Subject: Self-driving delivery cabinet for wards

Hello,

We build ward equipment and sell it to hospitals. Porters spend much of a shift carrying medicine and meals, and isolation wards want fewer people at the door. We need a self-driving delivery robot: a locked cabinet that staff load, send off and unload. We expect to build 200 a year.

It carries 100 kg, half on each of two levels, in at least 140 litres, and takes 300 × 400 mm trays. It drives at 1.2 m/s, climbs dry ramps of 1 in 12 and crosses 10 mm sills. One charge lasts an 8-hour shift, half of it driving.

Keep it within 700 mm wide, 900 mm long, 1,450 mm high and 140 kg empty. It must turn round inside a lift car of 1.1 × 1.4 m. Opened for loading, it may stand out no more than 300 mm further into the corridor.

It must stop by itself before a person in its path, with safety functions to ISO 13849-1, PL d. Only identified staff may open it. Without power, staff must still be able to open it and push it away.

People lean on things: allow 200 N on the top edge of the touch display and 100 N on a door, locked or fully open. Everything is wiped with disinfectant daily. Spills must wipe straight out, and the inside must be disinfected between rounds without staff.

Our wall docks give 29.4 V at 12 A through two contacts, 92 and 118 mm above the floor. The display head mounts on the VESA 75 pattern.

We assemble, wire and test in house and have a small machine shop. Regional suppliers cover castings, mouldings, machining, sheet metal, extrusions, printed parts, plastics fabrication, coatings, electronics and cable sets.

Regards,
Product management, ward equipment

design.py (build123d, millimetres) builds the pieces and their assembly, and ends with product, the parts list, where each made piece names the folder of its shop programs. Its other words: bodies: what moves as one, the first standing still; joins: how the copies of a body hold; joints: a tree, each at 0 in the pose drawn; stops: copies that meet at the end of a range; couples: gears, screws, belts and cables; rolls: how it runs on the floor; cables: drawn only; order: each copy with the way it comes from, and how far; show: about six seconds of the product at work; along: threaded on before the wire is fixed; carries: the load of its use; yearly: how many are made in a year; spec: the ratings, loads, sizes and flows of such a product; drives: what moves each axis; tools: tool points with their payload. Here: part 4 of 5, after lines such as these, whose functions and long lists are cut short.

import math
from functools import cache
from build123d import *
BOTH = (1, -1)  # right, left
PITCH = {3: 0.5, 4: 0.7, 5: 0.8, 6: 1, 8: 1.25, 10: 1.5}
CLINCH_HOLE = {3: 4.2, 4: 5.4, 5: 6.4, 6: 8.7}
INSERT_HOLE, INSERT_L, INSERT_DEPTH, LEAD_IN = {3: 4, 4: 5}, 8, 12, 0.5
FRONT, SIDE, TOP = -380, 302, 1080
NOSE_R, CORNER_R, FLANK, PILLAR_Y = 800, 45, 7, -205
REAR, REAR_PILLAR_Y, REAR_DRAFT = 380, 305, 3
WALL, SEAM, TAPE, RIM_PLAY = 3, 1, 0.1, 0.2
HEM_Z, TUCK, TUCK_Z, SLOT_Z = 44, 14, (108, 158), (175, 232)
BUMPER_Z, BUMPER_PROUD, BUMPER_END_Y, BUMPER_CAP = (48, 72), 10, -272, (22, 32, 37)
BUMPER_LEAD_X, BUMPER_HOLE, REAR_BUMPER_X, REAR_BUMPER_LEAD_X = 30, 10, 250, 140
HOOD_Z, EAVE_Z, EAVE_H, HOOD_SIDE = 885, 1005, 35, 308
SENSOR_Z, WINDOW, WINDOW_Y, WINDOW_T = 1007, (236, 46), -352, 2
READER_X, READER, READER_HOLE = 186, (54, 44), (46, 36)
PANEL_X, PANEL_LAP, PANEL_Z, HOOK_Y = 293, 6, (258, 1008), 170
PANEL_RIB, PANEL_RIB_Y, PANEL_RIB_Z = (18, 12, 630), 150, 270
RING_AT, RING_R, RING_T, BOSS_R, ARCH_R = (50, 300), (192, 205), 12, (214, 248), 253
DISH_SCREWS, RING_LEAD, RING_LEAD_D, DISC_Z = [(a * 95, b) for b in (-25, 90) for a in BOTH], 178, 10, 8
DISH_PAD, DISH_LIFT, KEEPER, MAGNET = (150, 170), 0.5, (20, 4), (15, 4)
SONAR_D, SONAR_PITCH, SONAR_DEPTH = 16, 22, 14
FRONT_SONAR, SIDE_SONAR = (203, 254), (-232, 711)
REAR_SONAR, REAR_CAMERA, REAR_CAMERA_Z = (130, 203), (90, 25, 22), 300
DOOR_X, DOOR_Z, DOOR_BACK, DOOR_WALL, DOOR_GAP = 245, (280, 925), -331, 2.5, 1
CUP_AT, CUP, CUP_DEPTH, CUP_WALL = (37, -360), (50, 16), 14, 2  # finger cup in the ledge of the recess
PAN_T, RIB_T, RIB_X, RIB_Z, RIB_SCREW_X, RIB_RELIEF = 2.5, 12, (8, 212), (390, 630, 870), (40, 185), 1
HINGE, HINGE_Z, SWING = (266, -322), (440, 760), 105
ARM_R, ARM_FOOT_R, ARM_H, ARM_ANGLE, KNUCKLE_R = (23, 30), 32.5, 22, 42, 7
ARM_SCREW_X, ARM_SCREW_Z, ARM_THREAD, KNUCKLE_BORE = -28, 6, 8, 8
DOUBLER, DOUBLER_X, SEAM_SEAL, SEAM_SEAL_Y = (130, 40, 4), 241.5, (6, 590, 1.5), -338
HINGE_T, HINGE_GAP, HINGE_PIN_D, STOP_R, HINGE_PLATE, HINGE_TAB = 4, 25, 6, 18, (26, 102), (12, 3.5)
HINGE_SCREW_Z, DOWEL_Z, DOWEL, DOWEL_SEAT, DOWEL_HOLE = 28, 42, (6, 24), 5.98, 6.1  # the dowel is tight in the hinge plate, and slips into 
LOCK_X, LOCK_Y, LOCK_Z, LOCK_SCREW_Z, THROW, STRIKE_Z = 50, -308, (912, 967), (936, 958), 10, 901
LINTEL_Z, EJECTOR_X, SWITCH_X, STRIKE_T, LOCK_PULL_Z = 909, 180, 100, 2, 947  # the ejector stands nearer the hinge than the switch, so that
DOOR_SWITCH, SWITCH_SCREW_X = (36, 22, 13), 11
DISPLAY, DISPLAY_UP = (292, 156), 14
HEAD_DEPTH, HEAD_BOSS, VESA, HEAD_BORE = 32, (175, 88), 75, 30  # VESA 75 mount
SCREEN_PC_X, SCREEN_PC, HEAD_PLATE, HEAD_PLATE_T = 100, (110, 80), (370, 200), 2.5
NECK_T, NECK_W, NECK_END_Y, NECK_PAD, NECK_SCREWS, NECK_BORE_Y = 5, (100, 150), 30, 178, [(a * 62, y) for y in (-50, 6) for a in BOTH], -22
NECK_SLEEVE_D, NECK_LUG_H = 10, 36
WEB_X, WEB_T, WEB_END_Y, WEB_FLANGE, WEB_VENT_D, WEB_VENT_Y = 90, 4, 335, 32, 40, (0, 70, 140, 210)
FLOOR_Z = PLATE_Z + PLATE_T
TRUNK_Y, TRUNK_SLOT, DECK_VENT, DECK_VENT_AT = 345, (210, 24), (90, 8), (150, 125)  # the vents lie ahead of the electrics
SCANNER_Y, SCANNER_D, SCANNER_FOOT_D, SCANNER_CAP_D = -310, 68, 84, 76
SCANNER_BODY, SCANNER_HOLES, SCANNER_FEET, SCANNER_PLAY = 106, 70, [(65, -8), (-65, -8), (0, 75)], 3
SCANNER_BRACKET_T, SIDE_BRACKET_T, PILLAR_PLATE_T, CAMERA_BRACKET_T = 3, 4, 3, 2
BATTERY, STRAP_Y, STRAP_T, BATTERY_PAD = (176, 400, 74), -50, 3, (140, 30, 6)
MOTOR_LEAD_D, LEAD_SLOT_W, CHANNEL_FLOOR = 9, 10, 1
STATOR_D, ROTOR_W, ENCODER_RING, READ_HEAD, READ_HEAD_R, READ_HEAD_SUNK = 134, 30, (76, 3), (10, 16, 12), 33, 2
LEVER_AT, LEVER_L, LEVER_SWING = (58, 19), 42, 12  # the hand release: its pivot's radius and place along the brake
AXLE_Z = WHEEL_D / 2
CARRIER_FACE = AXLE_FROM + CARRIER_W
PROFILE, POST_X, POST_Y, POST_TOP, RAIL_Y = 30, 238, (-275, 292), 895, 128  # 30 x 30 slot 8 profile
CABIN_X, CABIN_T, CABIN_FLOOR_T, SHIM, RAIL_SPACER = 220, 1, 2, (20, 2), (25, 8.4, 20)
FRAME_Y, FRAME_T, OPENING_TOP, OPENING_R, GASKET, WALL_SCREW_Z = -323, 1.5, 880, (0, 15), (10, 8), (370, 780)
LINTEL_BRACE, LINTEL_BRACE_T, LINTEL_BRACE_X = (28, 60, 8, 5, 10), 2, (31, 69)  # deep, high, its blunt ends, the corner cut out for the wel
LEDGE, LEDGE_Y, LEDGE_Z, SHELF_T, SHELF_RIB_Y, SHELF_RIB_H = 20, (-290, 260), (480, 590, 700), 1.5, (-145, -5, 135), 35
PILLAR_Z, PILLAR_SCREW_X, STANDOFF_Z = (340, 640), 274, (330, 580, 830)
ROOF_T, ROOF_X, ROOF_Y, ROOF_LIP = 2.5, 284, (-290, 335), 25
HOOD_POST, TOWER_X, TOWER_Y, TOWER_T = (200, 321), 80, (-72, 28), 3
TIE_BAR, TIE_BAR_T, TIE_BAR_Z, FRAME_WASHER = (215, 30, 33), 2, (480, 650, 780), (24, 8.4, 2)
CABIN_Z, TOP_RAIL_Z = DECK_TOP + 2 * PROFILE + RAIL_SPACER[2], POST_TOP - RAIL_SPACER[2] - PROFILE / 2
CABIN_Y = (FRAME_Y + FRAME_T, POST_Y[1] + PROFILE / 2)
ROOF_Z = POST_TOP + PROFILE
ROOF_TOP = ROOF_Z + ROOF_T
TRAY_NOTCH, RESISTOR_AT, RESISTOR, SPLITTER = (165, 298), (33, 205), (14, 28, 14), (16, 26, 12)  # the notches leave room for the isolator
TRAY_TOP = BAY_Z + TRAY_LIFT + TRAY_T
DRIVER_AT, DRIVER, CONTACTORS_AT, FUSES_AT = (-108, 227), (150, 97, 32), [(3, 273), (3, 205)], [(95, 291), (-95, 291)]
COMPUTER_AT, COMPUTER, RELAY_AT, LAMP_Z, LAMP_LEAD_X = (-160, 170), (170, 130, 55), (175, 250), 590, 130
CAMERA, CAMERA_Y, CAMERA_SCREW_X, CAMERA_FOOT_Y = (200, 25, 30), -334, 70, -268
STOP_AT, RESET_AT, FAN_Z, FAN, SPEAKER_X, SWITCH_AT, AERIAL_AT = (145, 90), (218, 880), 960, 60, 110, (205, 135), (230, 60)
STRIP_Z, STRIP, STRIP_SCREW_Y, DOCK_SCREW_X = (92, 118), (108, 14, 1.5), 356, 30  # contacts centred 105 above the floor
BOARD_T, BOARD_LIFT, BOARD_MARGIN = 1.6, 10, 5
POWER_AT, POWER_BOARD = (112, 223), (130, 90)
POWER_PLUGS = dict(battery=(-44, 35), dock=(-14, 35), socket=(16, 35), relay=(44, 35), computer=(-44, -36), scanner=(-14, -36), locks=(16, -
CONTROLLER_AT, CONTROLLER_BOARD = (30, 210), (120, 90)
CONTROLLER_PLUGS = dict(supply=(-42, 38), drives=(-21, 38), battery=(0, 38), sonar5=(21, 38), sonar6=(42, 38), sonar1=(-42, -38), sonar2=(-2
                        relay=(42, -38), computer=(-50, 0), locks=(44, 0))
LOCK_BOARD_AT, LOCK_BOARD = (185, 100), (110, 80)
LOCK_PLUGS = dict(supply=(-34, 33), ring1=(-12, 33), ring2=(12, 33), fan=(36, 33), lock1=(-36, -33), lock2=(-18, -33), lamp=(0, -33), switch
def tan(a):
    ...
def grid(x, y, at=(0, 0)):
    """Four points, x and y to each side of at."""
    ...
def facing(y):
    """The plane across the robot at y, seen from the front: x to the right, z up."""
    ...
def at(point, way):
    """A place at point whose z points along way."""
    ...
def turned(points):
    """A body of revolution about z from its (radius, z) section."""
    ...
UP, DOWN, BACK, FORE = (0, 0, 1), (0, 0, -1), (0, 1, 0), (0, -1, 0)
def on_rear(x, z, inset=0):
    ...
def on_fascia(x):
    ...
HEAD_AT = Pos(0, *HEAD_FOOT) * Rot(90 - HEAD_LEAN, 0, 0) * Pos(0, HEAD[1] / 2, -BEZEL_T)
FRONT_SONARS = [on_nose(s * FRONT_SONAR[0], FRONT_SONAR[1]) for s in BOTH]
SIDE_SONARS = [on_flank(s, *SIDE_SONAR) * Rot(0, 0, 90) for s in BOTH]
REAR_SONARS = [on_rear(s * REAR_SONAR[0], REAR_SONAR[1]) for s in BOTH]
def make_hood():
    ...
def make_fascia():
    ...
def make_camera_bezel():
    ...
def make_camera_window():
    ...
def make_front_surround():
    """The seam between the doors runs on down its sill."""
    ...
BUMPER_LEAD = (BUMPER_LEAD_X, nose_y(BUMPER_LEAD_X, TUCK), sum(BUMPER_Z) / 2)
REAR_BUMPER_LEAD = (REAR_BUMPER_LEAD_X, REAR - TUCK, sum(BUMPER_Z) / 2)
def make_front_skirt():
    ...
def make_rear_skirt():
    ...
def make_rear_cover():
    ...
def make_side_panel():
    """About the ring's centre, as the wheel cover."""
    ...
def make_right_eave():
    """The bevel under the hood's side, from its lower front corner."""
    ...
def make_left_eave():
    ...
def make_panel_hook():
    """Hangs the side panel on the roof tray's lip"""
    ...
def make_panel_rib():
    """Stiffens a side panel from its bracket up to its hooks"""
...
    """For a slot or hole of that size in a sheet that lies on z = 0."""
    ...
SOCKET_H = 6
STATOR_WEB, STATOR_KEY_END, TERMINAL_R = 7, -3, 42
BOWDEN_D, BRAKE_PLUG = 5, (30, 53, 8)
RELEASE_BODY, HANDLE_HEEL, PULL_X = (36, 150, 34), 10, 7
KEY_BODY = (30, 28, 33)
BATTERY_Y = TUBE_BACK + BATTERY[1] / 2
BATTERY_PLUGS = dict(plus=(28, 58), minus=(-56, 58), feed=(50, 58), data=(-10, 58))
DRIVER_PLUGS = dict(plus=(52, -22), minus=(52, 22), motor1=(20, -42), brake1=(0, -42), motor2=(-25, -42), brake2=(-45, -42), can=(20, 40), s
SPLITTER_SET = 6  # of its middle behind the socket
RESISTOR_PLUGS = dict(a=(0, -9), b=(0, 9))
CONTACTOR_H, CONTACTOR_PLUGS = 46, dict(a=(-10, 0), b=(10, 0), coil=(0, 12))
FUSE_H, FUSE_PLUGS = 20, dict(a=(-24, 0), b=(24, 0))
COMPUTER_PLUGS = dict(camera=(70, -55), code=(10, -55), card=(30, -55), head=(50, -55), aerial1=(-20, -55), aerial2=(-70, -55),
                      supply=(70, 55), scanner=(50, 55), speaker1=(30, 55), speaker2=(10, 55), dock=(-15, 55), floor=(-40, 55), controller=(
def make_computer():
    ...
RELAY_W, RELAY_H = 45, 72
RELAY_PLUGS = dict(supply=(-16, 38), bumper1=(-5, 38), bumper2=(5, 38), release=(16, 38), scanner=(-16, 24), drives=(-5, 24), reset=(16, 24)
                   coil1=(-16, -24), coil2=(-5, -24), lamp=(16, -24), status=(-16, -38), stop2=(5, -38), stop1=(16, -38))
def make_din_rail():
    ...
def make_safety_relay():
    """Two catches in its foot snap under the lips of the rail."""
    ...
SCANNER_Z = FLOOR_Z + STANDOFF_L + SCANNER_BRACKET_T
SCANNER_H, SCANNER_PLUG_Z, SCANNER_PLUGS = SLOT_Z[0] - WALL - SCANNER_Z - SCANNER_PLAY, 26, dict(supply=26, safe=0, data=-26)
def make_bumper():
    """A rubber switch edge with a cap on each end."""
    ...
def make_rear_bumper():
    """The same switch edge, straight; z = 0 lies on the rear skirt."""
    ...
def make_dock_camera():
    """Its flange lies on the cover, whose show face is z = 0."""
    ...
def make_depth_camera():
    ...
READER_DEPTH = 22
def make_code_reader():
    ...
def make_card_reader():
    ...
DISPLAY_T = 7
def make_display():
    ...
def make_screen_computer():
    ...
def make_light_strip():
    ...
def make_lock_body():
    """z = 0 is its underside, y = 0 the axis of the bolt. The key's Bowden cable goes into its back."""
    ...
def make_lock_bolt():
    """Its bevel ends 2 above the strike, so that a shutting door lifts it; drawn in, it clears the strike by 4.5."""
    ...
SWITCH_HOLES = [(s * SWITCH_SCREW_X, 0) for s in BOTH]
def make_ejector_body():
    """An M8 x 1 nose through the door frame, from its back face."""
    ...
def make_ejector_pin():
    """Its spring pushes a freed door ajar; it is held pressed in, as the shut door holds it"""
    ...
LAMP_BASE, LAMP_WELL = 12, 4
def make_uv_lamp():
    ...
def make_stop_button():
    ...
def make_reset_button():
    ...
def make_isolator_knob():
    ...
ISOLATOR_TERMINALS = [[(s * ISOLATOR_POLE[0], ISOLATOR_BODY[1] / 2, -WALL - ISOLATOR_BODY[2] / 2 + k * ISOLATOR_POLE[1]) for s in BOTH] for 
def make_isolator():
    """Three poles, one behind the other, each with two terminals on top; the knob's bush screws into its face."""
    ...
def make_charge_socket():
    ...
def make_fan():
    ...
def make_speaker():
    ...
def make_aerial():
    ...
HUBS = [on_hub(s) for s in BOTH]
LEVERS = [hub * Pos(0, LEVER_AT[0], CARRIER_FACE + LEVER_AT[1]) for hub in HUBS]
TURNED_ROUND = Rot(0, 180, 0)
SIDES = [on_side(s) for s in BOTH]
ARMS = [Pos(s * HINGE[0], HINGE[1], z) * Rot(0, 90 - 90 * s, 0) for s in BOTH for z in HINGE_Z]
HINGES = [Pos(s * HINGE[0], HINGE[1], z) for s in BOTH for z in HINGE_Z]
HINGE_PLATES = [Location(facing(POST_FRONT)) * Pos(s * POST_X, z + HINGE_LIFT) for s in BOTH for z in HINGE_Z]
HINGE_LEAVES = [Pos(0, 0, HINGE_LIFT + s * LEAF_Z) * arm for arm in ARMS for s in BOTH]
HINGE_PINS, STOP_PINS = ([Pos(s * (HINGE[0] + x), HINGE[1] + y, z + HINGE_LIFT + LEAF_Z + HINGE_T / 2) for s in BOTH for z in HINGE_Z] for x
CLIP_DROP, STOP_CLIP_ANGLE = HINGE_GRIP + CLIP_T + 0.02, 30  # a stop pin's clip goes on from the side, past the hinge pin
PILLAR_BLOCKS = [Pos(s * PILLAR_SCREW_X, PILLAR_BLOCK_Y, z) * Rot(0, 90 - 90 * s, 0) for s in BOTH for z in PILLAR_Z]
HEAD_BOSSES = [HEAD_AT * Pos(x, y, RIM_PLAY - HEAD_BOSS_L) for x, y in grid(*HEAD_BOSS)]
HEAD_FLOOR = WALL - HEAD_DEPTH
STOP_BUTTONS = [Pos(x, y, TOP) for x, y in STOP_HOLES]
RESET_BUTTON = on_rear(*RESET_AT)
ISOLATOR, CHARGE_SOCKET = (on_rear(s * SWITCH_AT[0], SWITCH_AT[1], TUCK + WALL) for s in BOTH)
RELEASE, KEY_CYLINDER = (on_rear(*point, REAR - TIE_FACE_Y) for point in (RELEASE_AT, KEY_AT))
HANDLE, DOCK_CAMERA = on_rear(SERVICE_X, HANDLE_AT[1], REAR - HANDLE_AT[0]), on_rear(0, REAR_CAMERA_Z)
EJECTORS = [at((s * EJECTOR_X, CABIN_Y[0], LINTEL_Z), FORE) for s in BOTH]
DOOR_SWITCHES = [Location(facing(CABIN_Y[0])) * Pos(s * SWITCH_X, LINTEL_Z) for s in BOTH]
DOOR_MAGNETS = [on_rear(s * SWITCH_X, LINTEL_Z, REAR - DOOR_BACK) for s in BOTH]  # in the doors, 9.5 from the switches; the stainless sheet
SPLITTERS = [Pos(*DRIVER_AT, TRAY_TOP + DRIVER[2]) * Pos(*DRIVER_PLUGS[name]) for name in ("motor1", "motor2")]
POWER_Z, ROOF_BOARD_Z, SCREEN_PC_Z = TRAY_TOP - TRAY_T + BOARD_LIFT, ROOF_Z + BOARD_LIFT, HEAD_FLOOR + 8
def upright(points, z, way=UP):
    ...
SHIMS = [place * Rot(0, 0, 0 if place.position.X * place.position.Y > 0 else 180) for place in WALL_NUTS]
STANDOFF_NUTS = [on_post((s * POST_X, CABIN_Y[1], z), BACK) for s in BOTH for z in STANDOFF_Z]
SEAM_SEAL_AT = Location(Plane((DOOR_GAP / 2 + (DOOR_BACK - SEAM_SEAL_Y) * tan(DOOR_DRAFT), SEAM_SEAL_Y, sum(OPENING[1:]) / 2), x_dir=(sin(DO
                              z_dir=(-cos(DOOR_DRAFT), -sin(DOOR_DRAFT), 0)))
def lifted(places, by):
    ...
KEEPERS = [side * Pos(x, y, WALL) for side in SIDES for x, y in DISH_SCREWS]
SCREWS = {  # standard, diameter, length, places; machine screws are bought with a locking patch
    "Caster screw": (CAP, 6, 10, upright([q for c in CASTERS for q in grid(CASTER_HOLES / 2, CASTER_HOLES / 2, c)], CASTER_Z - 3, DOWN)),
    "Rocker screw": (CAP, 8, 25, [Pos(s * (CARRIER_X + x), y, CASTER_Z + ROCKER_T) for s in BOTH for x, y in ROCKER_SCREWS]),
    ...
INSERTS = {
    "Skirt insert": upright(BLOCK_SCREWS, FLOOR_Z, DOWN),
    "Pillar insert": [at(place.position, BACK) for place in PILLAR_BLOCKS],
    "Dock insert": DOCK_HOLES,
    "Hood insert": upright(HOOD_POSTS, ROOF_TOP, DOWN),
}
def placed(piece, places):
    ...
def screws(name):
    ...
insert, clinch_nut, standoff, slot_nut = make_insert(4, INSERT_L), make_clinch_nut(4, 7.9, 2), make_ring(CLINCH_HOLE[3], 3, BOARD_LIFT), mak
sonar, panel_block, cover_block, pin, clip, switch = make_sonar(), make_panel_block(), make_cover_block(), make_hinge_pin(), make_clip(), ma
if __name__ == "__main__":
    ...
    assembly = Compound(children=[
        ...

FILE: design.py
        Pos(0, 0, CABIN_Z) * make_cabin_floor(),  # Cabin floor-1
        *placed(make_cabin_wall(), [Location(Plane.YZ.offset(x)) for x in (CABIN_X, -CABIN_X - CABIN_T)]),  # Cabin wall
        *placed(make_shim(), SHIMS),  # Cabin shim
        Pos(0, 0, POST_TOP) * make_cabin_ceiling(),  # Cabin ceiling-1
        Location(facing(FRAME_Y)) * make_door_frame(),  # Door frame-1
        *placed(make_lintel_brace(), [Pos(s * x, CABIN_Y[0], POST_TOP) for s in BOTH for x in LINTEL_BRACE_X]),  # Lintel brace
        Location(facing(FRAME_Y)) * make_door_gasket(),  # Door gasket-1
        *placed(make_shelf_ledge(), [Pos(s * CABIN_X, sum(LEDGE_Y) / 2, z) * Rot(0, 0, 90 - 90 * s) for s in BOTH for z in LEDGE_Z]),  # Shelf ledge
        Pos(0, 0, LEDGE_Z[1]) * make_shelf(),  # Shelf-1
        *placed(make_shelf_rib(), [Pos(0, y, LEDGE_Z[1]) * Rot(0, 0, 90) for y in SHELF_RIB_Y]),  # Shelf rib
        LAMP_AT * make_uv_lamp(),  # UV lamp-1
        *placed(clinch_nut, [LAMP_AT * Pos(x, y, CABIN_FLOOR_T) for x, y in LAMP_SCREWS]),  # Lamp nut
        LAMP_AT * Pos(LAMP_LEAD_X, 0) * make_grommet(GROMMET_HOLE, GROMMET_HOLE, CABIN_FLOOR_T),  # Lamp grommet-1
        *placed(make_ejector_body(), EJECTORS),  # Ejector
        *placed(make_ejector_pin(), EJECTORS),  # Ejector pin
        *placed(make_nut(8, 13, 4), lifted(EJECTORS, FRAME_T)),  # Lintel nut
        *placed(switch, DOOR_SWITCHES),  # Door switch
        *placed(switch, DOOR_MAGNETS),  # Door magnet
        *placed(make_lock_body(), [Pos(s * LOCK_X, LOCK_Y, LOCK_Z[0]) for s in BOTH]),  # Lock

        *placed(make_lock_bolt(), [Pos(s * LOCK_X, LOCK_Y, LOCK_Z[0]) for s in BOTH]),  # Lock bolt
        *placed(make_hinge_plate(), HINGE_PLATES),  # Hinge plate
        *placed(make_hinge_leaf(), HINGE_LEAVES),  # Hinge leaf
        *placed(make_dowel(*DOWEL), [place * Pos(x, y, HINGE_T - DOWEL[1]) for place in HINGE_PLATES for x, y in DOWELS]),  # Hinge dowel
        *placed(pin, HINGE_PINS),  # Hinge pin
        *placed(clip, [place * Pos(0, 0, -CLIP_DROP) * Rot(0, 0, 90) for place in HINGE_PINS]),  # Hinge clip
        *placed(pin, STOP_PINS),  # Door stop pin
        *placed(clip, [place * Pos(0, 0, -CLIP_DROP) * Rot(0, 0, math.copysign(90 + STOP_CLIP_ANGLE, place.position.X) + 90) for place in STOP_PINS]),  # Door stop clip
        *placed(make_hinge_arm(), ARMS),  # Hinge arm
        *placed(make_bush(6.05, KNUCKLE_BORE, 12, 1, 10), [place * at((0, 0, s * ARM_H / 2), (0, 0, s)) for place in HINGES for s in BOTH]),  # Hinge bush
        Location() * make_right_door_skin(),  # Right door skin-1
        Location() * make_left_door_skin(),  # Left door skin-1
        *placed(make_grip_cup(), [Pos(s * CUP_AT[0], CUP_AT[1], CUP_Z) for s in BOTH]),  # Grip cup
        *placed(make_door_pan(), [Pos(0, DOOR_BACK + PAN_T / 2, 0) * Rot(0, 0, 90 - 90 * s) * Location(Plane.XZ) for s in BOTH]),  # Door pan
        *placed(make_door_rib(), [Pos(0, DOOR_BACK, z) * Rot(0, 90 - 90 * s, 0) for s in BOTH for z in RIB_Z[:-1]]),  # Door rib
        *placed(make_top_door_rib(), [Pos(0, DOOR_BACK, RIB_Z[-1]) * Rot(0, 90 - 90 * s, 0) for s in BOTH]),  # Top door rib
        *placed(make_hinge_doubler(), [Pos(s * DOUBLER_X, DOOR_BACK - DOUBLER[2] / 2, z) * Rot(0, 0, 90 - 90 * s) * Location(Plane.XZ) for s in BOTH for z in HINGE_Z]),  # Hinge doubler
        SEAM_SEAL_AT * make_foam(SEAM_SEAL),  # Seam seal-1
        *placed(make_strike(), [Pos(s * LOCK_X, PAN_BACK, STRIKE_Z) for s in BOTH]),  # Strike
        Pos(0, 0, ROOF_Z) * make_roof_tray(),  # Roof tray-1
        *placed(clinch_nut, upright(ROOF_NUTS, ROOF_Z, DOWN)),  # Roof nut
        *placed(standoff, upright(ROOF_STANDOFFS, ROOF_Z)),  # Roof standoff
        Pos(*COMPUTER_AT, ROOF_TOP) * make_computer(),  # Computer-1
        Pos(*CONTROLLER_AT, ROOF_BOARD_Z) * make_controller_board(),  # Controller board-1
        Pos(*LOCK_BOARD_AT, ROOF_BOARD_Z) * make_lock_board(),  # Lock board-1
        Pos(*RELAY_AT, ROOF_TOP) * make_din_rail(),  # Relay rail-1
        Pos(*RELAY_AT, ROOF_TOP) * make_safety_relay(),  # Safety relay-1
        Pos(0, 0, ROOF_TOP) * make_camera_bracket(),  # Camera bracket-1
        *placed(make_grommet(GROMMET_HOLE, GROMMET_HOLE, CAMERA_BRACKET_T), [Pos(0, -CAMERA_BRACKET_T, ROOF_TOP) * hole for hole in KEY_LEAD_HOLES]),  # Key cable grommet
        Pos(0, CAMERA_Y, CAMERA_Z) * make_depth_camera(),  # Depth camera-1
        Pos(0, 0, ROOF_TOP) * make_neck_tower(),  # Neck tower-1
        *placed(make_clinch_nut(6, 11, 4), upright(NECK_SCREWS, TOP - WALL - TOWER_T, DOWN)),  # Tower nut
        Location() * make_front_surround(),  # Front surround-1
        *placed(make_pillar_block(), PILLAR_BLOCKS),  # Pillar block
        *placed(make_pillar_plate(), [Pos(s * (POST_X + PILLAR_SCREW_X) / 2, PILLAR_BLOCK_Y + PILLAR_PLATE_T / 2, z) * Rot(0, 0, 90 - 90 * s) * Location(Plane.XZ) for s in BOTH for z in PILLAR_Z]),  # Pillar plate
        *placed(sonar, FRONT_SONARS + SIDE_SONARS + REAR_SONARS),  # Sonar
        Location() * make_front_skirt(),  # Front skirt-1
        Location() * make_bumper(),  # Bumper-1
        Location() * make_rear_skirt(),  # Rear skirt-1
        on_rear(0, sum(BUMPER_Z) / 2, TUCK - TAPE) * make_rear_bumper(),  # Rear bumper-1
        *placed(cover_block, FRONT_BLOCKS),  # Cover block
        ISOLATOR * make_isolator_knob(),  # Isolator knob-1
        ISOLATOR * make_isolator(),  # Isolator-1
        CHARGE_SOCKET * make_charge_socket(),  # Charge socket-1
        CHARGE_SOCKET * panel_block,  # Socket block-1
        *placed(make_side_panel(), SIDES),  # Side panel
        Pos(PANEL_X + WALL, PILLAR_Y + SEAM, EAVE_Z - EAVE_H) * make_right_eave(),  # Right eave-1
        Pos(-PANEL_X - WALL, PILLAR_Y + SEAM, EAVE_Z - EAVE_H) * make_left_eave(),  # Left eave-1
        *placed(make_panel_hook(), [Pos(s * PANEL_X, RING_AT[0] + b * HOOK_Y, ROOF_Z + ROOF_LIP) * Rot(0, 0, 90 - 90 * s) for s in BOTH for b in BOTH]),  # Panel hook
        *placed(make_panel_rib(), [Pos(s * (PANEL_X - PANEL_RIB[0] / 2), RING_AT[0] + b * PANEL_RIB_Y, PANEL_RIB_Z) for s in BOTH for b in BOTH]),  # Panel rib
        *placed(make_wheel_cover(), SIDES),  # Wheel cover
        *placed(make_light_ring(), lifted(SIDES, WALL + DISH_LIFT)),  # Light ring
        *placed(make_light_strip(), [side * Pos(0, 0, WALL + DISH_LIFT + 0.3) * Rot(0, 0, 90 - 90 * s) for side, s in zip(SIDES, BOTH)]),  # Light strip
        *placed(make_ring_disc(), lifted(SIDES, WALL + DISC_Z)),  # Ring disc
        *placed(make_keeper(), KEEPERS),  # Keeper
        *placed(turned([(0, 0), (MAGNET[0] / 2, 0), (MAGNET[0] / 2, MAGNET[1]), (0, MAGNET[1])]), lifted(KEEPERS, KEEPER[1])),  # Disc magnet
        Location() * make_hood(),  # Hood-1
        *placed(make_hood_post(), upright(HOOD_POSTS, ROOF_TOP)),  # Hood post
        *placed(make_aerial(), [Pos(s * AERIAL_AT[0], AERIAL_AT[1], TOP - WALL) for s in BOTH]),  # Aerial
        Location() * make_fascia(),  # Fascia-1
        Location() * make_camera_bezel(),  # Camera bezel-1
        Location(facing(WINDOW_Y + WINDOW_T)) * Pos(0, SENSOR_Z) * make_camera_window(),  # Camera window-1
        on_fascia(-READER_X) * make_code_reader(),  # Code reader-1
        on_fascia(READER_X) * make_card_reader(),  # Card reader-1
        *placed(make_ring(NECK_SLEEVE_D, 6.4, WALL), upright(NECK_SCREWS, TOP - WALL)),  # Neck sleeve
        Location() * make_neck(),  # Neck-1
        Pos(0, NECK_BORE_Y, TOP - WALL - TOWER_T) * make_grommet(HEAD_BORE, HEAD_BORE, TOWER_T + WALL + NECK_T),  # Neck grommet-1
        HEAD_AT * Pos(0, 0, -HEAD_DEPTH - NECK_T) * make_grommet(HEAD_BORE, HEAD_BORE, NECK_T + WALL + HEAD_PLATE_T),  # Head grommet-1
        Location() * make_neck_shroud(),  # Neck shroud-1
        HEAD_AT * make_head_shell(),  # Head shell-1
        HEAD_AT * Pos(0, 0, RIM_PLAY) * make_head_bezel(),  # Head bezel-1
        *placed(make_head_boss(), HEAD_BOSSES),  # Head boss
        *placed(make_insert(3, 6), [place * TURNED_ROUND for place in HEAD_BOSSES]),  # Head insert
        HEAD_AT * Pos(0, DISPLAY_UP, RIM_PLAY) * make_display(),  # Display-1
        HEAD_AT * Pos(0, 0, HEAD_FLOOR) * make_head_plate(),  # Head plate-1
        *placed(clinch_nut, [HEAD_AT * Pos(x, y, HEAD_FLOOR + HEAD_PLATE_T) for x, y in grid(VESA / 2, VESA / 2)]),  # VESA nut
        *placed(make_ring(CLINCH_HOLE[3], 3, SCREEN_PC_Z - HEAD_FLOOR), [HEAD_AT * Pos(x, y, HEAD_FLOOR) for x, y in SCREEN_PC_HOLES]),  # Head standoff
        HEAD_AT * Pos(SCREEN_PC_X, 0, SCREEN_PC_Z) * make_screen_computer(),  # Screen computer-1
        *placed(make_hex_standoff(8), STANDOFF_NUTS),  # Cover standoff
        Location() * make_rear_cover(),  # Rear cover-1
        DOCK_CAMERA * make_dock_camera(),  # Dock camera-1
        *placed(make_stop_button(), STOP_BUTTONS),  # Stop button
        *placed(panel_block, STOP_BUTTONS),  # Stop contacts
        RESET_BUTTON * make_reset_button(),  # Reset button-1
        RESET_BUTTON * panel_block,  # Reset contact-1
        on_rear(0, FAN_Z, WALL) * make_fan(),  # Fan-1
        *placed(make_speaker(), [on_rear(s * SPEAKER_X, FAN_Z, WALL) for s in BOTH]),  # Speaker
        *placed(insert, INSERTS["Skirt insert"]),  # Skirt insert
        *placed(insert, INSERTS["Pillar insert"]),  # Pillar insert
        *placed(insert, INSERTS["Dock insert"]),  # Dock insert
        *placed(insert, INSERTS["Hood insert"]),  # Hood insert
        *screws("Caster screw"),  # Caster screw
        *screws("Spacer screw"),  # Spacer screw
        *screws("Deck screw"),  # Deck screw
        *screws("Frame bolt"),  # Frame bolt
        *screws("Rail screw"),  # Rail screw
        *screws("Roof screw"),  # Roof screw
        *screws("Skirt screw"),  # Skirt screw
        *screws("Dock screw"),  # Dock screw
        *screws("Strip screw"),  # Strip screw
        *screws("Rocker screw"),  # Rocker screw
        *screws("Rear skirt screw"),  # Rear skirt screw
        *screws("Dock plate screw"),  # Dock plate screw
        *screws("Battery stop screw"),  # Battery stop screw
        *screws("Service screw"),  # Service screw
        *screws("Shroud screw"),  # Shroud screw
        *screws("Tower rail screw"),  # Tower rail screw
        *screws("Tower screw"),  # Tower screw
        *screws("Tie bar screw"),  # Tie bar screw
        *screws("Scanner screw"),  # Scanner screw
        *screws("Scanner bracket screw"),  # Scanner bracket screw
        *screws("Tray screw"),  # Tray screw
        *screws("Tray unit screw"),  # Tray unit screw
        *screws("Power board screw"),  # Power board screw
        *screws("Liner screw"),  # Liner screw
        *screws("Floor bracket screw"),  # Floor bracket screw
        *screws("Floor camera screw"),  # Floor camera screw
        *screws("Side bracket screw"),  # Side bracket screw
        *screws("Hub screw"),  # Hub screw
        *screws("Brake screw"),  # Brake screw
        *screws("Clamp screw"),  # Clamp screw
        *screws("Cabin screw"),  # Cabin screw
        *screws("Hinge screw"),  # Hinge screw
        *screws("Pillar plate screw"),  # Pillar plate screw
        *screws("Pillar screw"),  # Pillar screw
        *screws("Rear cover screw"),  # Rear cover screw
        *screws("Arm screw"),  # Arm screw
        *screws("Pan screw"),  # Pan screw
        *screws("Lock screw"),  # Lock screw
        *screws("Switch screw"),  # Switch screw
        *screws("Magnet screw"),  # Magnet screw
        *screws("Lamp screw"),  # Lamp screw
        *screws("Camera screw"),  # Camera screw
        *screws("Roof unit screw"),  # Roof unit screw
        *screws("Roof board screw"),  # Roof board screw
        *screws("Hood screw"),  # Hood screw
        *screws("Neck screw"),  # Neck screw
        *screws("VESA screw"),  # VESA screw
        *screws("Head screw"),  # Head screw
        *screws("Screen computer screw"),  # Screen computer screw
        *screws("Dish screw"),  # Dish screw
        *screws("Fan screw"),  # Fan screw
    ])


# ---------------------------------------------------------------- Cables

LEAD_BEND, BOWDEN_BEND = 3.3, 10  # bend radius in diameters: of a lead, and of a Bowden cable's steel spiral


def xyz(v):
    return [round(c, 3) + 0.0 for c in v]


def lead(d, colour, *corners, body="chassis", moving=None, ends=(None, None), bend=LEAD_BEND):
    """A cable through corners, each rounded to a radius of bend diameters. With moving = (body, n), its first n points ride on that body; ends names the levers that a Bowden cable is hooked on."""
    points = [Vector(c) for c in corners]
    ways = [(b - a).normalized() for a, b in zip(points, points[1:])]
    stations = [(points[0], ways[0])]
    for corner, before, after in zip(points[1:], ways, ways[1:]):
        reach = bend * d * tan(before.get_angle(after) / 2)
        stations += [(corner - before * reach, before), (corner + after * reach, after)]
    stations.append((points[-1], ways[-1]))
    stations = [s for k, s in enumerate(stations) if k == 0 or (s[0] - stations[k - 1][0]).length > 0.5]
    rider, count = moving or (body, 0)
    riders = [rider if k < count else body for k in range(len(stations))]
    riders[0], riders[-1] = ends[0] or riders[0], ends[1] or riders[-1]
    return {"d": d, "finish": f"{colour} rubber", "through": [[on, xyz(p), xyz(way)] for on, (p, way) in zip(riders, stations)]}


def plugs(table, centre, z):
    return {name: (centre[0] + x, centre[1] + y, z) for name, (x, y) in table.items()}


def over(point, z):
    return (point[0], point[1], z)


def arch(a, b, z, *via):
    """Up from a, across at z, and down to b."""
    return [a, over(a, z), *[over(q, z) for q in via], over(b, z), b]


def riser(x, low, high, end, *via, y=TRUNK_Y):
    """Up the rear bay in the lane at x, over the roof tray at high, and down to end."""
    return [(x, y, low), (x, y, high), *[over(q, high) for q in via], over(end, high), end]


def trunk(start, low, x, high, end, *via):
    return [start, over(start, low), *riser(x, low, high, end, *via)]


def point_on(place, x=0, y=0, z=0):
    return tuple((place * Pos(x, y, z)).position)


battery = {name: (x, BATTERY_Y + BATTERY[1] / 2 + SOCKET_H, FLOOR_Z + z) for name, (x, z) in BATTERY_PLUGS.items()}
driver = plugs(DRIVER_PLUGS, DRIVER_AT, TRAY_TOP + DRIVER[2] + SOCKET_H)
first, second = (plugs(CONTACTOR_PLUGS, centre, TRAY_TOP + CONTACTOR_H + SOCKET_H) for centre in CONTACTORS_AT)
fuse, branch = (plugs(FUSE_PLUGS, centre, TRAY_TOP + FUSE_H + SOCKET_H) for centre in FUSES_AT)
power = plugs(POWER_PLUGS, POWER_AT, POWER_Z + BOARD_T)
controller = plugs(CONTROLLER_PLUGS, CONTROLLER_AT, ROOF_BOARD_Z + BOARD_T)
lock_board = plugs(LOCK_PLUGS, LOCK_BOARD_AT, ROOF_BOARD_Z + BOARD_T)
computer = plugs(COMPUTER_PLUGS, COMPUTER_AT, ROOF_TOP + COMPUTER[2] + SOCKET_H)
relay = plugs(RELAY_PLUGS, RELAY_AT, ROOF_TOP + RELAY_H + SOCKET_H)
resistor = plugs(RESISTOR_PLUGS, RESISTOR_AT, TRAY_TOP + RESISTOR[2] + SOCKET_H)
main_pole, dock_pole, socket_pole = ([point_on(ISOLATOR, x, y + SOCKET_H, z) for x, y, z in pole] for pole in ISOLATOR_TERMINALS)
socket = dict(plus=point_on(CHARGE_SOCKET, -18, 3, -WALL - 15), minus=point_on(CHARGE_SOCKET, 0, 16, -WALL - 24))
scanner = {name: (x, SCANNER_Y + SCANNER_BODY / 2 + SOCKET_H, SCANNER_Z + SCANNER_PLUG_Z) for name, x in SCANNER_PLUGS.items()}
strip_end = lambda z: (STRIP[0] / 2 + STRIP[2] + 2.2, STRIP_SCREW_Y, z)
sonar_back = lambda place, out=0: point_on(place, z=-WALL - SONAR_DEPTH - out)
beside = lambda point, x: (point[0] + x, point[1], point[2])
LOW_RUN, BASE_RUN, BAY_RISE_Y = SCANNER_Z + SCANNER_PLUG_Z, 208, 325  # over the battery, under the deck, and behind the tray
BACK_ROW = TRUNK_Y + 6  # of the trunk
BOWDEN_X = 85  # the lanes of the brakes' Bowden cables in the trunk
floor_camera = [point_on(FLOOR_CAMERA_AT, -30, 3, z) for z in (0, -10)]
SIDE_NAMES = ("right", "left")
STATOR_TAP_Y = math.sqrt(TERMINAL_R ** 2 - READ_HEAD_R ** 2)  # where the encoder's lead meets the stator's terminal ring
JACKET_END = -24  # in the axle's bore; from there the cores run loose


def from_battery(name, z):
    """Out of the pack's rear face, and up behind the tray to z."""
    x, _, low = battery[name]
    return [battery[name], (x, BAY_RISE_Y, low), (x, BAY_RISE_Y, z)]


def drive_leads(k):
    """Each of the three cables to a rocker hangs in a loop for its swing."""
    s, hub, side = BOTH[k], HUBS[k], SIDE_NAMES[k]
    name, x, motor, brake = f"{side} drive", s * (WEB_X + 14), point_on(SPLITTERS[k], z=SPLITTER[2]), driver[f"brake{k + 1}"]
    coil, pull, heel = point_on(hub, *BRAKE_PLUG[:2], CARRIER_FACE + BRAKE_PLUG[2]), point_on(LEVERS[k], 0, LEVER_L, -2.8), point_on(HANDLE, -s * PULL_X, -6, -HANDLE_HEEL)
    core = lambda d, colour, u, v, z: lead(d, colour, point_on(hub, u, v, JACKET_END), point_on(hub, u, v, z), point_on(hub, 1 - TERMINAL_R, v, z), body=name)
    return [*[core(2.6, colour, 1.6, v, CHANNEL_FLOOR - 1.6) for colour, v in (("yellow", -2.7), ("green", 0), ("blue", 2.7))], core(3.6, "grey", -1.9, 0, CHANNEL_FLOOR - 5),
            lead(MOTOR_LEAD_D, "black", point_on(hub, z=JACKET_END), (x, 0, AXLE_Z), (x, 0, 195), (x, 70, 165), (x, 125, 216), over(motor, 216), motor, moving=(name, 4)),
            lead(3, "grey", coil, over(coil, 180), (s * 140, coil[1], 180), (s * 117, 70, 145), (s * 117, 155, 198), over(brake, 198), brake, moving=(name, 5)),
            lead(2, "grey", point_on(hub, READ_HEAD_R, READ_HEAD[1] / 2, STATOR_WEB + 5), point_on(hub, READ_HEAD_R, STATOR_TAP_Y, STATOR_WEB + 5), body=name),
            lead(BOWDEN_D, "black", pull, (s * 70, 0, pull[2]), (s * 100, 180, 190), (s * BOWDEN_X, TRUNK_Y, 202), (s * BOWDEN_X, TRUNK_Y, TIE_BAR_Z[0]),
                 (s * BOWDEN_X, 358, 540), over(heel, 580 + 10 * k), heel, moving=(name, 3), ends=(f"{side} brake lever", "release handle"), bend=BOWDEN_BEND)]


def encoder_lead(k):
    """From the back of a splitter over the driver's lid, and up the trunk to the safety relay."""
    tap, (x, low, lane) = point_on(SPLITTERS[k], 0, SPLITTER_SET + SPLITTER[1] / 2, SPLITTER[2] / 2 + 2), ((-103, 191, -50), (-133, 197, -60))[k]
    return lead(4, "yellow", tap, (tap[0], 220, tap[2]), (x, 250, tap[2]), (x, 280, tap[2]), (x, 322, low), (lane - 20, BACK_ROW, low),
                *riser(lane, low, 1036 + 6 * k, relay[f"encoder{k + 1}"], (lane, 315), y=BACK_ROW))


def key_lead(k):
    s, start, z = BOTH[k], point_on(KEY_CYLINDER, -BOTH[k] * 6, KEY_BODY[1] / 2, 18), LOCK_PULL_Z + 10 * (1 - k)
    lane, y = -262 - 6 * (1 - k), -220 + 20 * (1 - k)
    return lead(4, "black", start, over(start, z), (lane, 354, z), (lane, y, z), (s * LOCK_X, y, LOCK_PULL_Z), (s * LOCK_X, 2 * LOCK_Y - CABIN_Y[0] - 6, LOCK_PULL_Z), bend=BOWDEN_BEND)

def side_leads(k):
    s, n, front, side, rear = BOTH[k], k + 1, FRONT_SONARS[k], SIDE_SONARS[k], REAR_SONARS[k]
    ring, bolt = (s * (PANEL_X + 2 * WALL + DISH_LIFT + 0.3), RING_AT[0] + RING_LEAD, RING_AT[1]), (s * LOCK_X, LOCK_Y, LOCK_Z[1])
    switch, reader = point_on(DOOR_SWITCHES[k], 0, DOOR_SWITCH[1] / 2, -DOOR_SWITCH[2] / 2), on_fascia(s * READER_X)
    aerial, stop = (s * AERIAL_AT[0], AERIAL_AT[1] - 40, TOP - WALL - 2), point_on(STOP_BUTTONS[k], 0, 16, -WALL - 24)
    across = [] if s > 0 else [(-100, -180), (125, -170)]
    return [lead(3, "grey", sonar_back(front), sonar_back(front, 25), (s * 190, 318, FRONT_SONAR[1]), *riser(s * 95, FRONT_SONAR[1], 975, controller[f"sonar{n}"])),
            lead(3, "grey", sonar_back(side), sonar_back(side, 15), (s * 268, 325, SIDE_SONAR[1]), (s * 125, 325, SIDE_SONAR[1]), *riser(s * 105, SIDE_SONAR[1], 982, controller[f"sonar{n + 2}"])),
            lead(3, "grey", sonar_back(rear), sonar_back(rear, REAR - WALL - SONAR_DEPTH - TRUNK_Y), *riser(s * 75, REAR_SONAR[1], 968, controller[f"sonar{n + 4}"], *([] if s > 0 else [(-40, 320)]))),
            lead(4, "blue", ring, (s * 272, *ring[1:]), (s * 272, 330, ring[2]), *riser(s * 118, ring[2], 1020, lock_board[f"ring{n}"], (125, 200))),
            lead(3, "red", *arch(bolt, lock_board[f"lock{n}"], 980, (s * 105, LOCK_Y), *across)),
            lead(4, "grey", *arch(switch, lock_board[f"switch{n}"], 969 + 5 * k, *([] if s > 0 else [(-150, -200), (200, -150)]))),
            lead(4, "black", point_on(reader, z=-READER_DEPTH), point_on(reader, z=-READER_DEPTH - 30), (s * 150, -150, 1015), *([(-130, -110, 1015)] if s > 0 else []),
                 over(computer["card" if s > 0 else "code"], 1015), computer["card" if s > 0 else "code"]),
            lead(2, "black", *arch(aerial, computer[f"aerial{n}"], 1045, *([(95, 45), (60, 70), (-95, 70), (-120, 120)] if s > 0 else []))),
            lead(4, "yellow", stop, (stop[0], stop[1] + 30, stop[2]), over(relay[f"stop{n}"], stop[2]), relay[f"stop{n}"]), key_lead(k), encoder_lead(k),
            *[lead(1.5, colour, *arch(point_on(on_rear(s * SPEAKER_X + off, FAN_Z, WALL), 0, 16, -16), beside(computer[f"speaker{n}"], off), 1000 - s * off)) for colour, off in (("red", -1.25), ("black", 1.25))]]


# Supply rails, and what hangs on them:
#   25.2 V, 50 A: battery, main fuse, the isolator's first pole, then two contactors in series to the motor driver's power stage (2 x 250 W, 2 x 25 A peak).
#     The first contactor closes 0.3 s before the second, and charges the driver through the 22 ohm resistor across the second, with 1.3 A at most.
#   25.2 V, 10 A: isolator, 15 A branch fuse, power board, whose fuses feed the computer (3 A), the scanner (0.5 A), the safety relay with contactor and brake coils (3.2 A),
#     and the driver's logic with the encoders (0.3 A). These lie ahead of the contactors, so odometry and CAN outlast every stop.
#   29.4 V, 12 A: dock strips or manual socket, through the isolator's second and third pole, to the power board; its diodes keep both dead until a charger feeds them.
#   12 V, 3 A: power board to the lock board, which switches two locks, two light rings and the fan. Its lead has a Micro-Fit plug at each end.
#     The lamp's 12 V runs through a 1 A fuse, a contact of the safety relay and a contact of each door switch, all in series; the board's transistor only times it.
#     The lamp's lead alone ends in a five-way XH plug, whose housing goes on once its contacts have passed the grommet.
#     The door switches' second contacts tell the controller that it may drive.
#   5 V, 1 A: power board to the controller board, which reads six sonars, the relay's state, and the driver and the battery by CAN. Its lead has an XH plug at each end.
#   Each motor has one 9 mm hybrid cable: three phases of 2 mm2, and a screened core for Hall sensors and both encoder channels.
#     It plugs into a splitter on the driver, which passes the second channel to the safety relay, on the relay's own 5 V.
#   Each brake has its own cable and driver output, which halves its voltage once it has lifted. These outputs are fed from the safety relay alone, never from the motors' bus.
#   The scanner's two safe outputs make the relay call the driver's quick stop: the motors brake at 0.8 m/s2, which the tyres bear on a mopped floor. At standstill, or as soon as the
#     encoders show too little slowing, the relay takes the torque off and drops the brakes. The contactors stay closed, and the robot goes on when the field is clear.
#   Both bumpers, both stop buttons and the brake release's switch make it cut at once the brakes' supply, both torque-off inputs, the lamp and both contactors,
#     whose mirror contacts it checks; it then needs the reset button.
#   By both encoders the relay sets the scanner's field: 1.5 m at 1.2 m/s, for a stop of 1.14 m after 0.2 s of response; 0.85 m at 0.8 m/s; 0.6 m at 0.5 m/s, the speed on ramps (dry, to 5 degrees).
#     It trips at over 0.1 m/s in reverse.
#   The three cameras, readers, speakers, aerials and the head hang on the computer, the head with 12 V and data in one cable, the scanner by Ethernet.
#   The robot draws 104 W parked and 179 W laden at full speed. Driving half the time, 80% of the pack's 1512 Wh last 8.5 hours.
# Four Bowden cables work without power: two from the release handle to the brakes, two from the key cylinder to the locks.
# The ties that hold the cables to the tie bars, and the line plugs at the covers, are left out
cables = [
    lead(7, "red", *from_battery("plus", 194), over(fuse["a"], 194), fuse["a"]),
    lead(7, "red", *arch(fuse["b"], main_pole[0], 194)),
    lead(7, "red", *arch(main_pole[1], first["a"], 218, (150, 312), (40, 312))),
    lead(7, "red", *arch(first["b"], second["b"], 218)),
    lead(7, "red", *arch(second["a"], driver["plus"], 218)),
    lead(7, "black", *from_battery("minus", 205), over(driver["minus"], 205), driver["minus"]),
    lead(4, "red", *arch(first["a"], branch["b"], 212)),
    lead(4, "red", *arch(branch["a"], beside(power["battery"], -2.5), 184, (-100, 314), (10, 314))),
    lead(4, "black", *from_battery("feed", 176), over(beside(power["battery"], 2.5), 176), beside(power["battery"], 2.5)),
    lead(4, "black", strip_end(STRIP_Z[0]), (100, STRIP_SCREW_Y, STRIP_Z[0]), (100, STRIP_SCREW_Y, 182), over(beside(power["dock"], 2.5), 182), beside(power["dock"], 2.5)),
    lead(4, "red", strip_end(STRIP_Z[1]), (88, STRIP_SCREW_Y, STRIP_Z[1]), (88, STRIP_SCREW_Y, 148), (150, 334, 148), (150, 334, 182), over(dock_pole[0], 182), dock_pole[0]),
    lead(4, "red", *arch(dock_pole[1], beside(power["dock"], -2.5), 188, (250, 315), (200, 240), (110, 240))),
    lead(4, "red", socket["plus"], (158, *socket["plus"][1:]), (158, socket["plus"][1], 182), over(socket_pole[0], 182), socket_pole[0]),
    lead(4, "red", *arch(socket_pole[1], beside(power["socket"], -2.5), 181, (262, 330), (210, 247), (140, 247))),
    lead(4, "black", *arch(socket["minus"], beside(power["socket"], 2.5), 167, (-150, 338), (130, 338))),
    lead(2.5, "red", (second["a"][0], second["a"][1] - 4, second["a"][2] - 3), (second["a"][0], 182, second["a"][2] - 3), over(resistor["a"], second["a"][2] - 3), resistor["a"]),
    lead(2.5, "red", (second["b"][0] + 4.5, second["b"][1], second["b"][2] - 3), over(resistor["b"], second["b"][2] - 3), resistor["b"]),
    lead(3, "red", *arch(power["logic"], driver["logic"], 192, (40, 240), (-28, 240), (-40, 267))),
    lead(5, "black", scanner["supply"], (scanner["supply"][0], 100, LOW_RUN), (70, 150, 178), over(power["scanner"], 178), power["scanner"]),
    lead(5, "green", scanner["data"], (scanner["data"][0], 316, LOW_RUN), *riser(-65, LOW_RUN + 10, 1010, computer["scanner"])),
    lead(5, "yellow", scanner["safe"], (0, -232, LOW_RUN), (-25, -205, LOW_RUN + 8), (-25, 306, LOW_RUN + 8), *riser(-55, LOW_RUN + 30, 1064, relay["scanner"])),
    lead(4, "yellow", BUMPER_LEAD, (BUMPER_LEAD_X, -200, BUMPER_LEAD[2]), (44, -200, LOW_RUN), (44, 296, LOW_RUN), *riser(65, LOW_RUN + 10, 1040, relay["bumper1"])),
    lead(4, "yellow", REAR_BUMPER_LEAD, (REAR_BUMPER_LEAD_X, 351, REAR_BUMPER_LEAD[2]), (REAR_BUMPER_LEAD_X, 351, 163), (60, 353, 163), *riser(25, 163, 1052, relay["bumper2"])),
    lead(4, "grey", *from_battery("data", 160), *riser(-25, 195, 990, controller["battery"])),
    lead(4, "grey", *trunk(driver["can"], 196, -45, 996, controller["drives"])),
    lead(6, "yellow", *trunk(driver["safe"], 220, -35, 1070, relay["drives"])),
    lead(3, "yellow", *arch(point_on(RELEASE, 0, RELEASE_BODY[1] / 2, 12), relay["release"], 1030)),
    lead(4, "black", point_on(DOCK_CAMERA, 0, REAR_CAMERA[1] / 2, -14), (0, REAR - 14, 380), *riser(-15, 450, 1014, computer["dock"])),
    lead(3, "orange", *trunk(first["coil"], 206, -5, 1026, relay["coil1"])),
    lead(3, "orange", *trunk(second["coil"], 226, 5, 1032, relay["coil2"])),
    lead(5, "red", *trunk(power["computer"], BASE_RUN - 12, 15, 1018, computer["supply"])),
    lead(5, "red", *trunk(power["locks"], BASE_RUN - 4, 35, 1003, lock_board["supply"], (110, 230))),
    lead(4, "red", *trunk(power["controller"], BASE_RUN + 3, 45, 960, controller["supply"])),
    lead(4, "red", *trunk(power["relay"], BASE_RUN - 16, 55, 1046, relay["supply"])),
    *drive_leads(0), *drive_leads(1), *side_leads(0), *side_leads(1),
    lead(4, "black", *floor_camera, (-70, 0, floor_camera[1][2]), *riser(-70, floor_camera[1][2], 1026, computer["floor"], (-70, 320), y=BACK_ROW)),
    lead(4, "red", *arch(lock_board["relay"], relay["lamp"], 1026, (225, 215))),
    lead(3, "yellow", *arch(point_on(RESET_BUTTON, 0, 16, -WALL - 24), relay["reset"], 1036, (RESET_AT[0] + 12, 300))),
    lead(4, "grey", *arch(relay["status"], controller["relay"], 1024)),
    lead(4, "grey", *arch(controller["computer"], computer["controller"], 1006)),
    lead(5, "grey", *arch(controller["locks"], lock_board["controller"], 965)),
    lead(4, "red", point_on(LAMP_AT, LAMP_LEAD_X, 0, -LAMP_WELL), (0, 324, LAMP_Z + LAMP_LEAD_X), (0, 324, 820), *riser(85, 880, 962, lock_board["lamp"])),
    *[lead(1.5, colour, *arch(point_on(on_rear(off, FAN_Z, WALL), 0, FAN / 2, -12), beside(lock_board["fan"], off), 1058 + off, (110, 200))) for colour, off in (("red", -1.25), ("black", 1.25))],
    lead(4, "black", (computer["camera"][0], CAMERA_Y + CAMERA[1] / 2, SENSOR_Z), over(computer["camera"], SENSOR_Z), computer["camera"]),
    lead(5, "black", computer["head"], over(computer["head"], 1022), (0, 70, 1022), (0, NECK_BORE_Y, 1022), (0, NECK_BORE_Y, TOP + 25), tuple(on_head(0, 0, -82)),
         tuple(on_head(0, 0, SCREEN_PC_Z + 5)), tuple(on_head(SCREEN_PC_X - SCREEN_PC[0] / 2, 0, SCREEN_PC_Z + 5))),
    lead(0.5, "orange", tuple(on_head(SCREEN_PC_X + 44, 0, SCREEN_PC_Z + 4)), tuple(on_head(SCREEN_PC_X + 44, 0, RIM_PLAY - DISPLAY_T))),
]


# ---------------------------------------------------------------- The product


def made(folder, material, finish, **more):
    return {"folder": folder, "material": material, "finish": finish, **more}


def bought(name, grams, finish="black plastic", **more):
    return {"bought": name, "grams": grams, "finish": finish, **more}


def thread(d, start, end, male=False, pitch=None):
    return {"male": male, "d": d, "pitch": pitch or PITCH[d], "from": list(start), "to": list(end)}


def n(name, *numbers):
    """The copies with these numbers."""
    return [f"{name}-{k}" for k in numbers]


def run(name, last, first=1):
    return n(name, *range(first, last + 1))


def put(copies, way=UP, travel=None, **more):
    return {"put": [copies] if isinstance(copies, str) else copies, "from": xyz(way), "travel": travel or 60, **more}


def group(name, start, *steps):
    return {"group": name, "steps": [{"put": [start] if isinstance(start, str) else start}, *steps]}


def axis_of(place):
    return Plane(place).z_dir


def along_axes(name, places, travel, numbers=None):
    """One step for each way in which the copies go in."""
    ways = {}
    for k in numbers or range(1, len(places) + 1):
        ways.setdefault(tuple(round(c, 6) + 0.0 for c in axis_of(places[k - 1])), []).append(f"{name}-{k}")
    return [{"put": copies, "from": list(way), "travel": travel} for way, copies in ways.items()]


def drive_in(name, numbers=None):
    return along_axes(name, SCREWS[name][3], SCREWS[name][2] + 2, numbers)


def lead_in(copies, *moves):
    """A way of several straight moves, from the place outward."""
    return {"put": [copies] if isinstance(copies, str) else copies, "path": [xyz(move) for move in moves]}


def press_in(name, numbers=None):
    return along_axes(name, INSERTS[name], INSERT_L + 2, numbers)


def each(copies, partner, how):
    partners = partner if isinstance(partner, list) else [partner] * len(copies)
    return [[a, b, how] for a, b in zip(copies, partners)]


def part(count, k):
    """The numbers of side k, where each side has count copies."""
    return range(k * count + 1, (k + 1) * count + 1)


WHITE, GREY, DARK = "#ecece8 plastic", "#8c8d90 plastic", "#4a4c52 plastic"
STEEL, STAINLESS, SHEET_ALU, ALU, PROFILE_ALU = "mild steel S235", "stainless steel 304", "aluminium 5052-H32", "aluminium 6061-T6", "aluminium 6063-T6"
BLACK_COAT, ZINC = "black paint", "zinc steel"
CASTER_UNIT = "swivel plate caster 100 mm, 100 kg, polyurethane tread"
MOTOR_UNIT = "frameless outrunner servo motor 24 V 250 W, 12 N m, with Hall sensors and a lead channel"
BRAKE_UNIT = "spring-applied brake 24 V 30 W, held off at 12 V 7.5 W, 12 N m, with cable release"
RELEASE_UNIT = "twin-cable release lever with detent and break contact"
LOCK_UNIT = "geared-motor slam bolt 12 V 6 W, 40 N, 10 mm throw, spring return, cable release"  # gasket and ejector drag on it with about 13 N
EJECTOR_UNIT = "long-stroke spring plunger M8 x 1, 10 N, 8 mm stroke"
PANEL_BUSH = [thread(22, (0, 0, 0), (0, 0, -WALL - 10), True, 1)]
PANEL_NUT = [thread(22, (0, 0, -WALL), (0, 0, -WALL - 12), pitch=1)]
LINTEL_NOSE = [thread(8, (0, 0, 0), (0, 0, FRAME_T + 4.2), True, 1)]
SWITCH_THREADS = [thread(3, (x, y, 0), (x, y, -8)) for x, y in SWITCH_HOLES]

pieces = {
    "Hood": made("hood", "ABS", WHITE),
    "Fascia": made("fascia", "PC", "#1c1d20 plastic"),
    "Camera bezel": made("camera_bezel", "PA12", "black plastic"),
    "Camera window": made("camera_window", "acrylic", "#08080a plastic"),  # a black grade that lets infrared through
    "Front surround": made("front_surround", "ABS", WHITE),
    "Front skirt": made("front_skirt", "ABS", WHITE),
    "Rear skirt": made("rear_skirt", "ABS", WHITE),
    "Rear cover": made("rear_cover", "ABS", WHITE),
    "Slot liner": made("slot_liner", "ABS", "#b4b4b6 plastic"),
    "Side panel": made("side_panel", "ABS", GREY),
    "Right eave": made("right_eave", "ABS", WHITE),
    "Left eave": made("left_eave", "ABS", WHITE),
    "Panel hook": made("panel_hook", "ABS", GREY),
    "Panel rib": made("panel_rib", "ABS", GREY),
    "Wheel cover": made("wheel_cover", "ABS", WHITE),
    "Light ring": made("light_ring", "acrylic", "#6a6cff plastic"),
    "Ring disc": made("ring_disc", "ABS", "#3c3c58 plastic"),
    "Cover block": made("cover_block", "ABS", WHITE),
    "Pillar block": made("pillar_block", "ABS", WHITE),
    "Hood post": made("hood_post", "ABS", WHITE),
    "Head shell": made("head_shell", "ABS", DARK),
    "Head bezel": made("head_bezel", ALU, BLACK_COAT),
    "Head boss": made("head_boss", "ABS", DARK),
    "Head plate": made("head_plate", SHEET_ALU, "aluminium"),
    "Neck": made("neck", STEEL, "white paint"),
    "Neck shroud": made("neck_shroud", "ABS", WHITE),
    "Right door skin": made("right_door_skin", "ABS", WHITE),
    "Left door skin": made("left_door_skin", "ABS", WHITE),
    "Door pan": made("door_pan", STAINLESS, "stainless steel"),
    "Hinge doubler": made("hinge_doubler", STAINLESS, "stainless steel"),
    "Door rib": made("door_rib", "ABS", WHITE),
    "Top door rib": made("top_door_rib", "ABS", WHITE),
    "Grip cup": made("grip_cup", "PA12", WHITE),
    "Strike": made("strike", STAINLESS, "stainless steel"),
    "Hinge arm": made("hinge_arm", ALU, "aluminium"),
    "Hinge plate": made("hinge_plate", STAINLESS, "stainless steel"),
    "Hinge leaf": made("hinge_leaf", STAINLESS, "stainless steel"),
    "Bottom plate": made("bottom_plate", STEEL, BLACK_COAT),
    "Cross tube": made("cross_tube", STEEL, BLACK_COAT),
    "Pivot lug": made("pivot_lug", STEEL, BLACK_COAT),
    "Web": made("web", STEEL, BLACK_COAT),
    "Skirt bracket": made("skirt_bracket", STEEL, BLACK_COAT),
    "Caster plate": made("caster_plate", STEEL, BLACK_COAT),
    "Dock plate": made("dock_plate", STEEL, ZINC),
    "Battery strap": made("battery_strap", STEEL, BLACK_COAT),
    "Deck spacer": made("deck_spacer", "free-cutting steel 11SMnPb30", ZINC),
    "Short spacer": made("short_spacer", "free-cutting steel 11SMnPb30", ZINC),
    "Deck": made("deck", SHEET_ALU, "aluminium"),
    "Scanner bracket": made("scanner_bracket", SHEET_ALU, "aluminium"),
    "Side bracket": made("side_bracket", STEEL, ZINC),
    "Axle": made("axle", "alloy steel 42CrMo4", "blackened steel"),
    "Hub rim": made("hub_rim", ALU, "aluminium"),
    "Outer hub cover": made("outer_hub_cover", ALU, "aluminium"),
    "Inner hub cover": made("inner_hub_cover", ALU, "aluminium"),
    "Carrier": made("carrier", ALU, "aluminium"),
    "Axle clamp": made("axle_clamp", STEEL, ZINC),
    "Rocker plate": made("rocker_plate", STEEL, ZINC),
    "Post": made("post", PROFILE_ALU, "aluminium"),
    "Side rail": made("side_rail", PROFILE_ALU, "aluminium"),
    "Cross rail": made("cross_rail", PROFILE_ALU, "aluminium"),
    "Cabin floor": made("cabin_floor", STAINLESS, "stainless steel"),
    "Cabin wall": made("cabin_wall", STAINLESS, "stainless steel"),
    "Cabin ceiling": made("cabin_ceiling", STAINLESS, "stainless steel"),
    "Door frame": made("door_frame", STAINLESS, "stainless steel"),
    "Lintel brace": made("lintel_brace", STAINLESS, "stainless steel"),
    "Door gasket": made("door_gasket", "foam", "grey rubber"),  # silicone foam
    "Shelf ledge": made("shelf_ledge", STAINLESS, "stainless steel"),
    "Shelf": made("shelf", STAINLESS, "stainless steel"),
    "Shelf rib": made("shelf_rib", STAINLESS, "stainless steel"),
    "Pillar plate": made("pillar_plate", STEEL, ZINC),
    "Electronics tray": made("electronics_tray", SHEET_ALU, "aluminium"),
    "Roof tray": made("roof_tray", SHEET_ALU, "aluminium"),
    "Tie bar": made("tie_bar", SHEET_ALU, "aluminium"),
    "Neck tower": made("neck_tower", STEEL, ZINC),
    "Camera bracket": made("camera_bracket", STEEL, ZINC),
    "Floor camera bracket": made("floor_camera_bracket", STEEL, ZINC),
    "Dock block": made("dock_block", "acetal (POM)", "black plastic"),
    "Charging strip": made("charging_strip", "copper", "nickel"),
    "Power board": made("power_board", "FR4", "green plastic"),
    "Controller board": made("controller_board", "FR4", "green plastic"),
    "Lock board": made("lock_board", "FR4", "green plastic"),
    "Caster race": bought(CASTER_UNIT, 230, ZINC, material="steel"),
    "Caster fork": bought(CASTER_UNIT, 390, ZINC, material="steel"),
    "Caster wheel": bought(CASTER_UNIT, 310, "dark grey rubber"),
    "Stator": bought(MOTOR_UNIT, 2500, "copper", material="steel"),
    "Rotor": bought(MOTOR_UNIT, 650, "blackened steel", material="steel"),
    "Tyre": bought("polyurethane tyre 200 x 46, bore 164", 560, "black rubber"),
    "Encoder head": bought("magnetic read head 5 V, 4096 counts, two independent channels", 6),
    "Encoder ring": bought("magnetic code ring 76 x 54 x 3", 32),
    "Brake": bought(BRAKE_UNIT, 1500, "blackened steel", material="steel"),
    "Brake disc": bought(BRAKE_UNIT, 90, "dark grey plastic"),
    "Brake lever": bought(BRAKE_UNIT, 30, ZINC, material="steel"),
    "Release housing": bought(RELEASE_UNIT, 170),
    "Release handle": bought(RELEASE_UNIT, 50, "red plastic"),
    "Key cylinder": bought("key cylinder with twin cable pull, 19 mm barrel", 120, "chrome", material="zinc"),
    "Bearing inner ring": {"bought": "BEARING 6004"},
    "Bearing outer ring": {"bought": "BEARING 6004"},
    "Lip seal": bought("lip seal 20 x 30 x 5", 4, "black rubber", material="rubber NBR"),
    "Axle bung": bought("cable bung for an 11 mm bore and a 9 mm lead", 1, "black rubber", material="rubber NBR"),
    "Battery pad": bought("adhesive foam pad 140 x 30 x 6", 3, "black rubber", material="foam"),
    "Seam seal": bought("adhesive soft pile strip 6 x 1.5 x 590", 1, "grey rubber", material="felt"),  # its tips only brush the other leaf
    "Pivot bush": bought("flanged polymer plain bearing 12 x 14 x 17", 2, "dark grey plastic", material="acetal (POM)"),
    "Hinge bush": bought("flanged polymer plain bearing 6 x 8 x 10", 1, "dark grey plastic", material="acetal (POM)"),
    "Buffer": bought("adhesive rubber buffer 20 x 8", 3, "black rubber", material="rubber NR"),
    "Battery stop": bought("rubber buffer 25 x 42 with M6 bush", 32, "black rubber", material="rubber NR", threads=[thread(6, (0, 0, 0), (0, 0, 10))]),
    "Pivot pin": bought("shoulder screw ISO 7379 12 x 70, M10", 88, "blackened steel", material="steel", threads=[thread(10, (0, 0, 0), (0, 0, -PIVOT_THREAD), True)]),
    "Pivot washer": {"bought": "ISO7089 M10"},
    "Pivot nut": {"bought": "ISO7040 M10"},
    **{name: {"bought": "DIN6799 5"} for name in ("Hinge clip", "Door stop clip")},
    "Hinge dowel": {"bought": f"ISO2338 {DOWEL[0]}x{DOWEL[1]}"},
    "Lintel nut": {"bought": "ISO4035 M8x1"},
    "Battery": bought("lithium-ion battery 25.2 V 60 Ah with protection board, thermistor and CAN", 9500, "blue plastic"),
    "Motor driver": bought("two-channel servo driver 24 V, 2 x 15 A, 30 A peak, CAN, separate logic supply, quick stop, safe torque off, two economising brake outputs on a supply of their own", 500,
                           "black paint", material="aluminium"),
    "Encoder splitter": bought("plug-on encoder splitter, 30 A straight through", 15),
    "Precharge resistor": bought("aluminium-clad resistor 22 ohm, 25 W in pulses", 18, "aluminium", material="aluminium"),
    "Contactor": bought("DC contactor 100 A, 24 V coil with economiser 2 W, with mirror contact", 190),
    "Main fuse": bought("MIDI fuse 50 A in its holder", 50),
    "Branch fuse": bought("blade fuse 15 A in its holder", 40),
    "Isolator knob": bought("isolator knob, 22 mm bush", 30, "red plastic", threads=PANEL_BUSH),
    "Isolator": bought("three-pole battery isolator switch 63 A, 64 x 50 x 55", 220, threads=PANEL_NUT),
    "Charge socket": bought("charging socket 30 V 15 A with cap, 22 mm bush", 30, threads=PANEL_BUSH),
    "Socket block": bought("terminal block of the charging socket", 30, threads=PANEL_NUT),
    "Stop button": bought("emergency stop button 40 mm, 22 mm bush", 35, "red plastic", threads=PANEL_BUSH),
    "Stop contacts": bought("contact block, two break contacts, 24 V 3 A", 40, threads=PANEL_NUT),
    "Reset button": bought("push button head, 22 mm bush", 15, "blue plastic", threads=PANEL_BUSH),
    "Reset contact": bought("contact block, one make contact, 24 V 3 A", 30, threads=PANEL_NUT),
    "Safety relay": bought("configurable safety relay 24 V, PL d, with scanner, switch edge, stop, two encoder and feedback inputs, timed contacts 6 A", 300, "yellow plastic"),
    "Relay rail": bought("top-hat rail 35 x 7.5 x 80", 28, ZINC, material="steel"),
    "Computer": bought("fanless navigation computer 24 V 45 W with Wi-Fi, 4G and inertial sensor", 1700, "black paint", material="aluminium"),
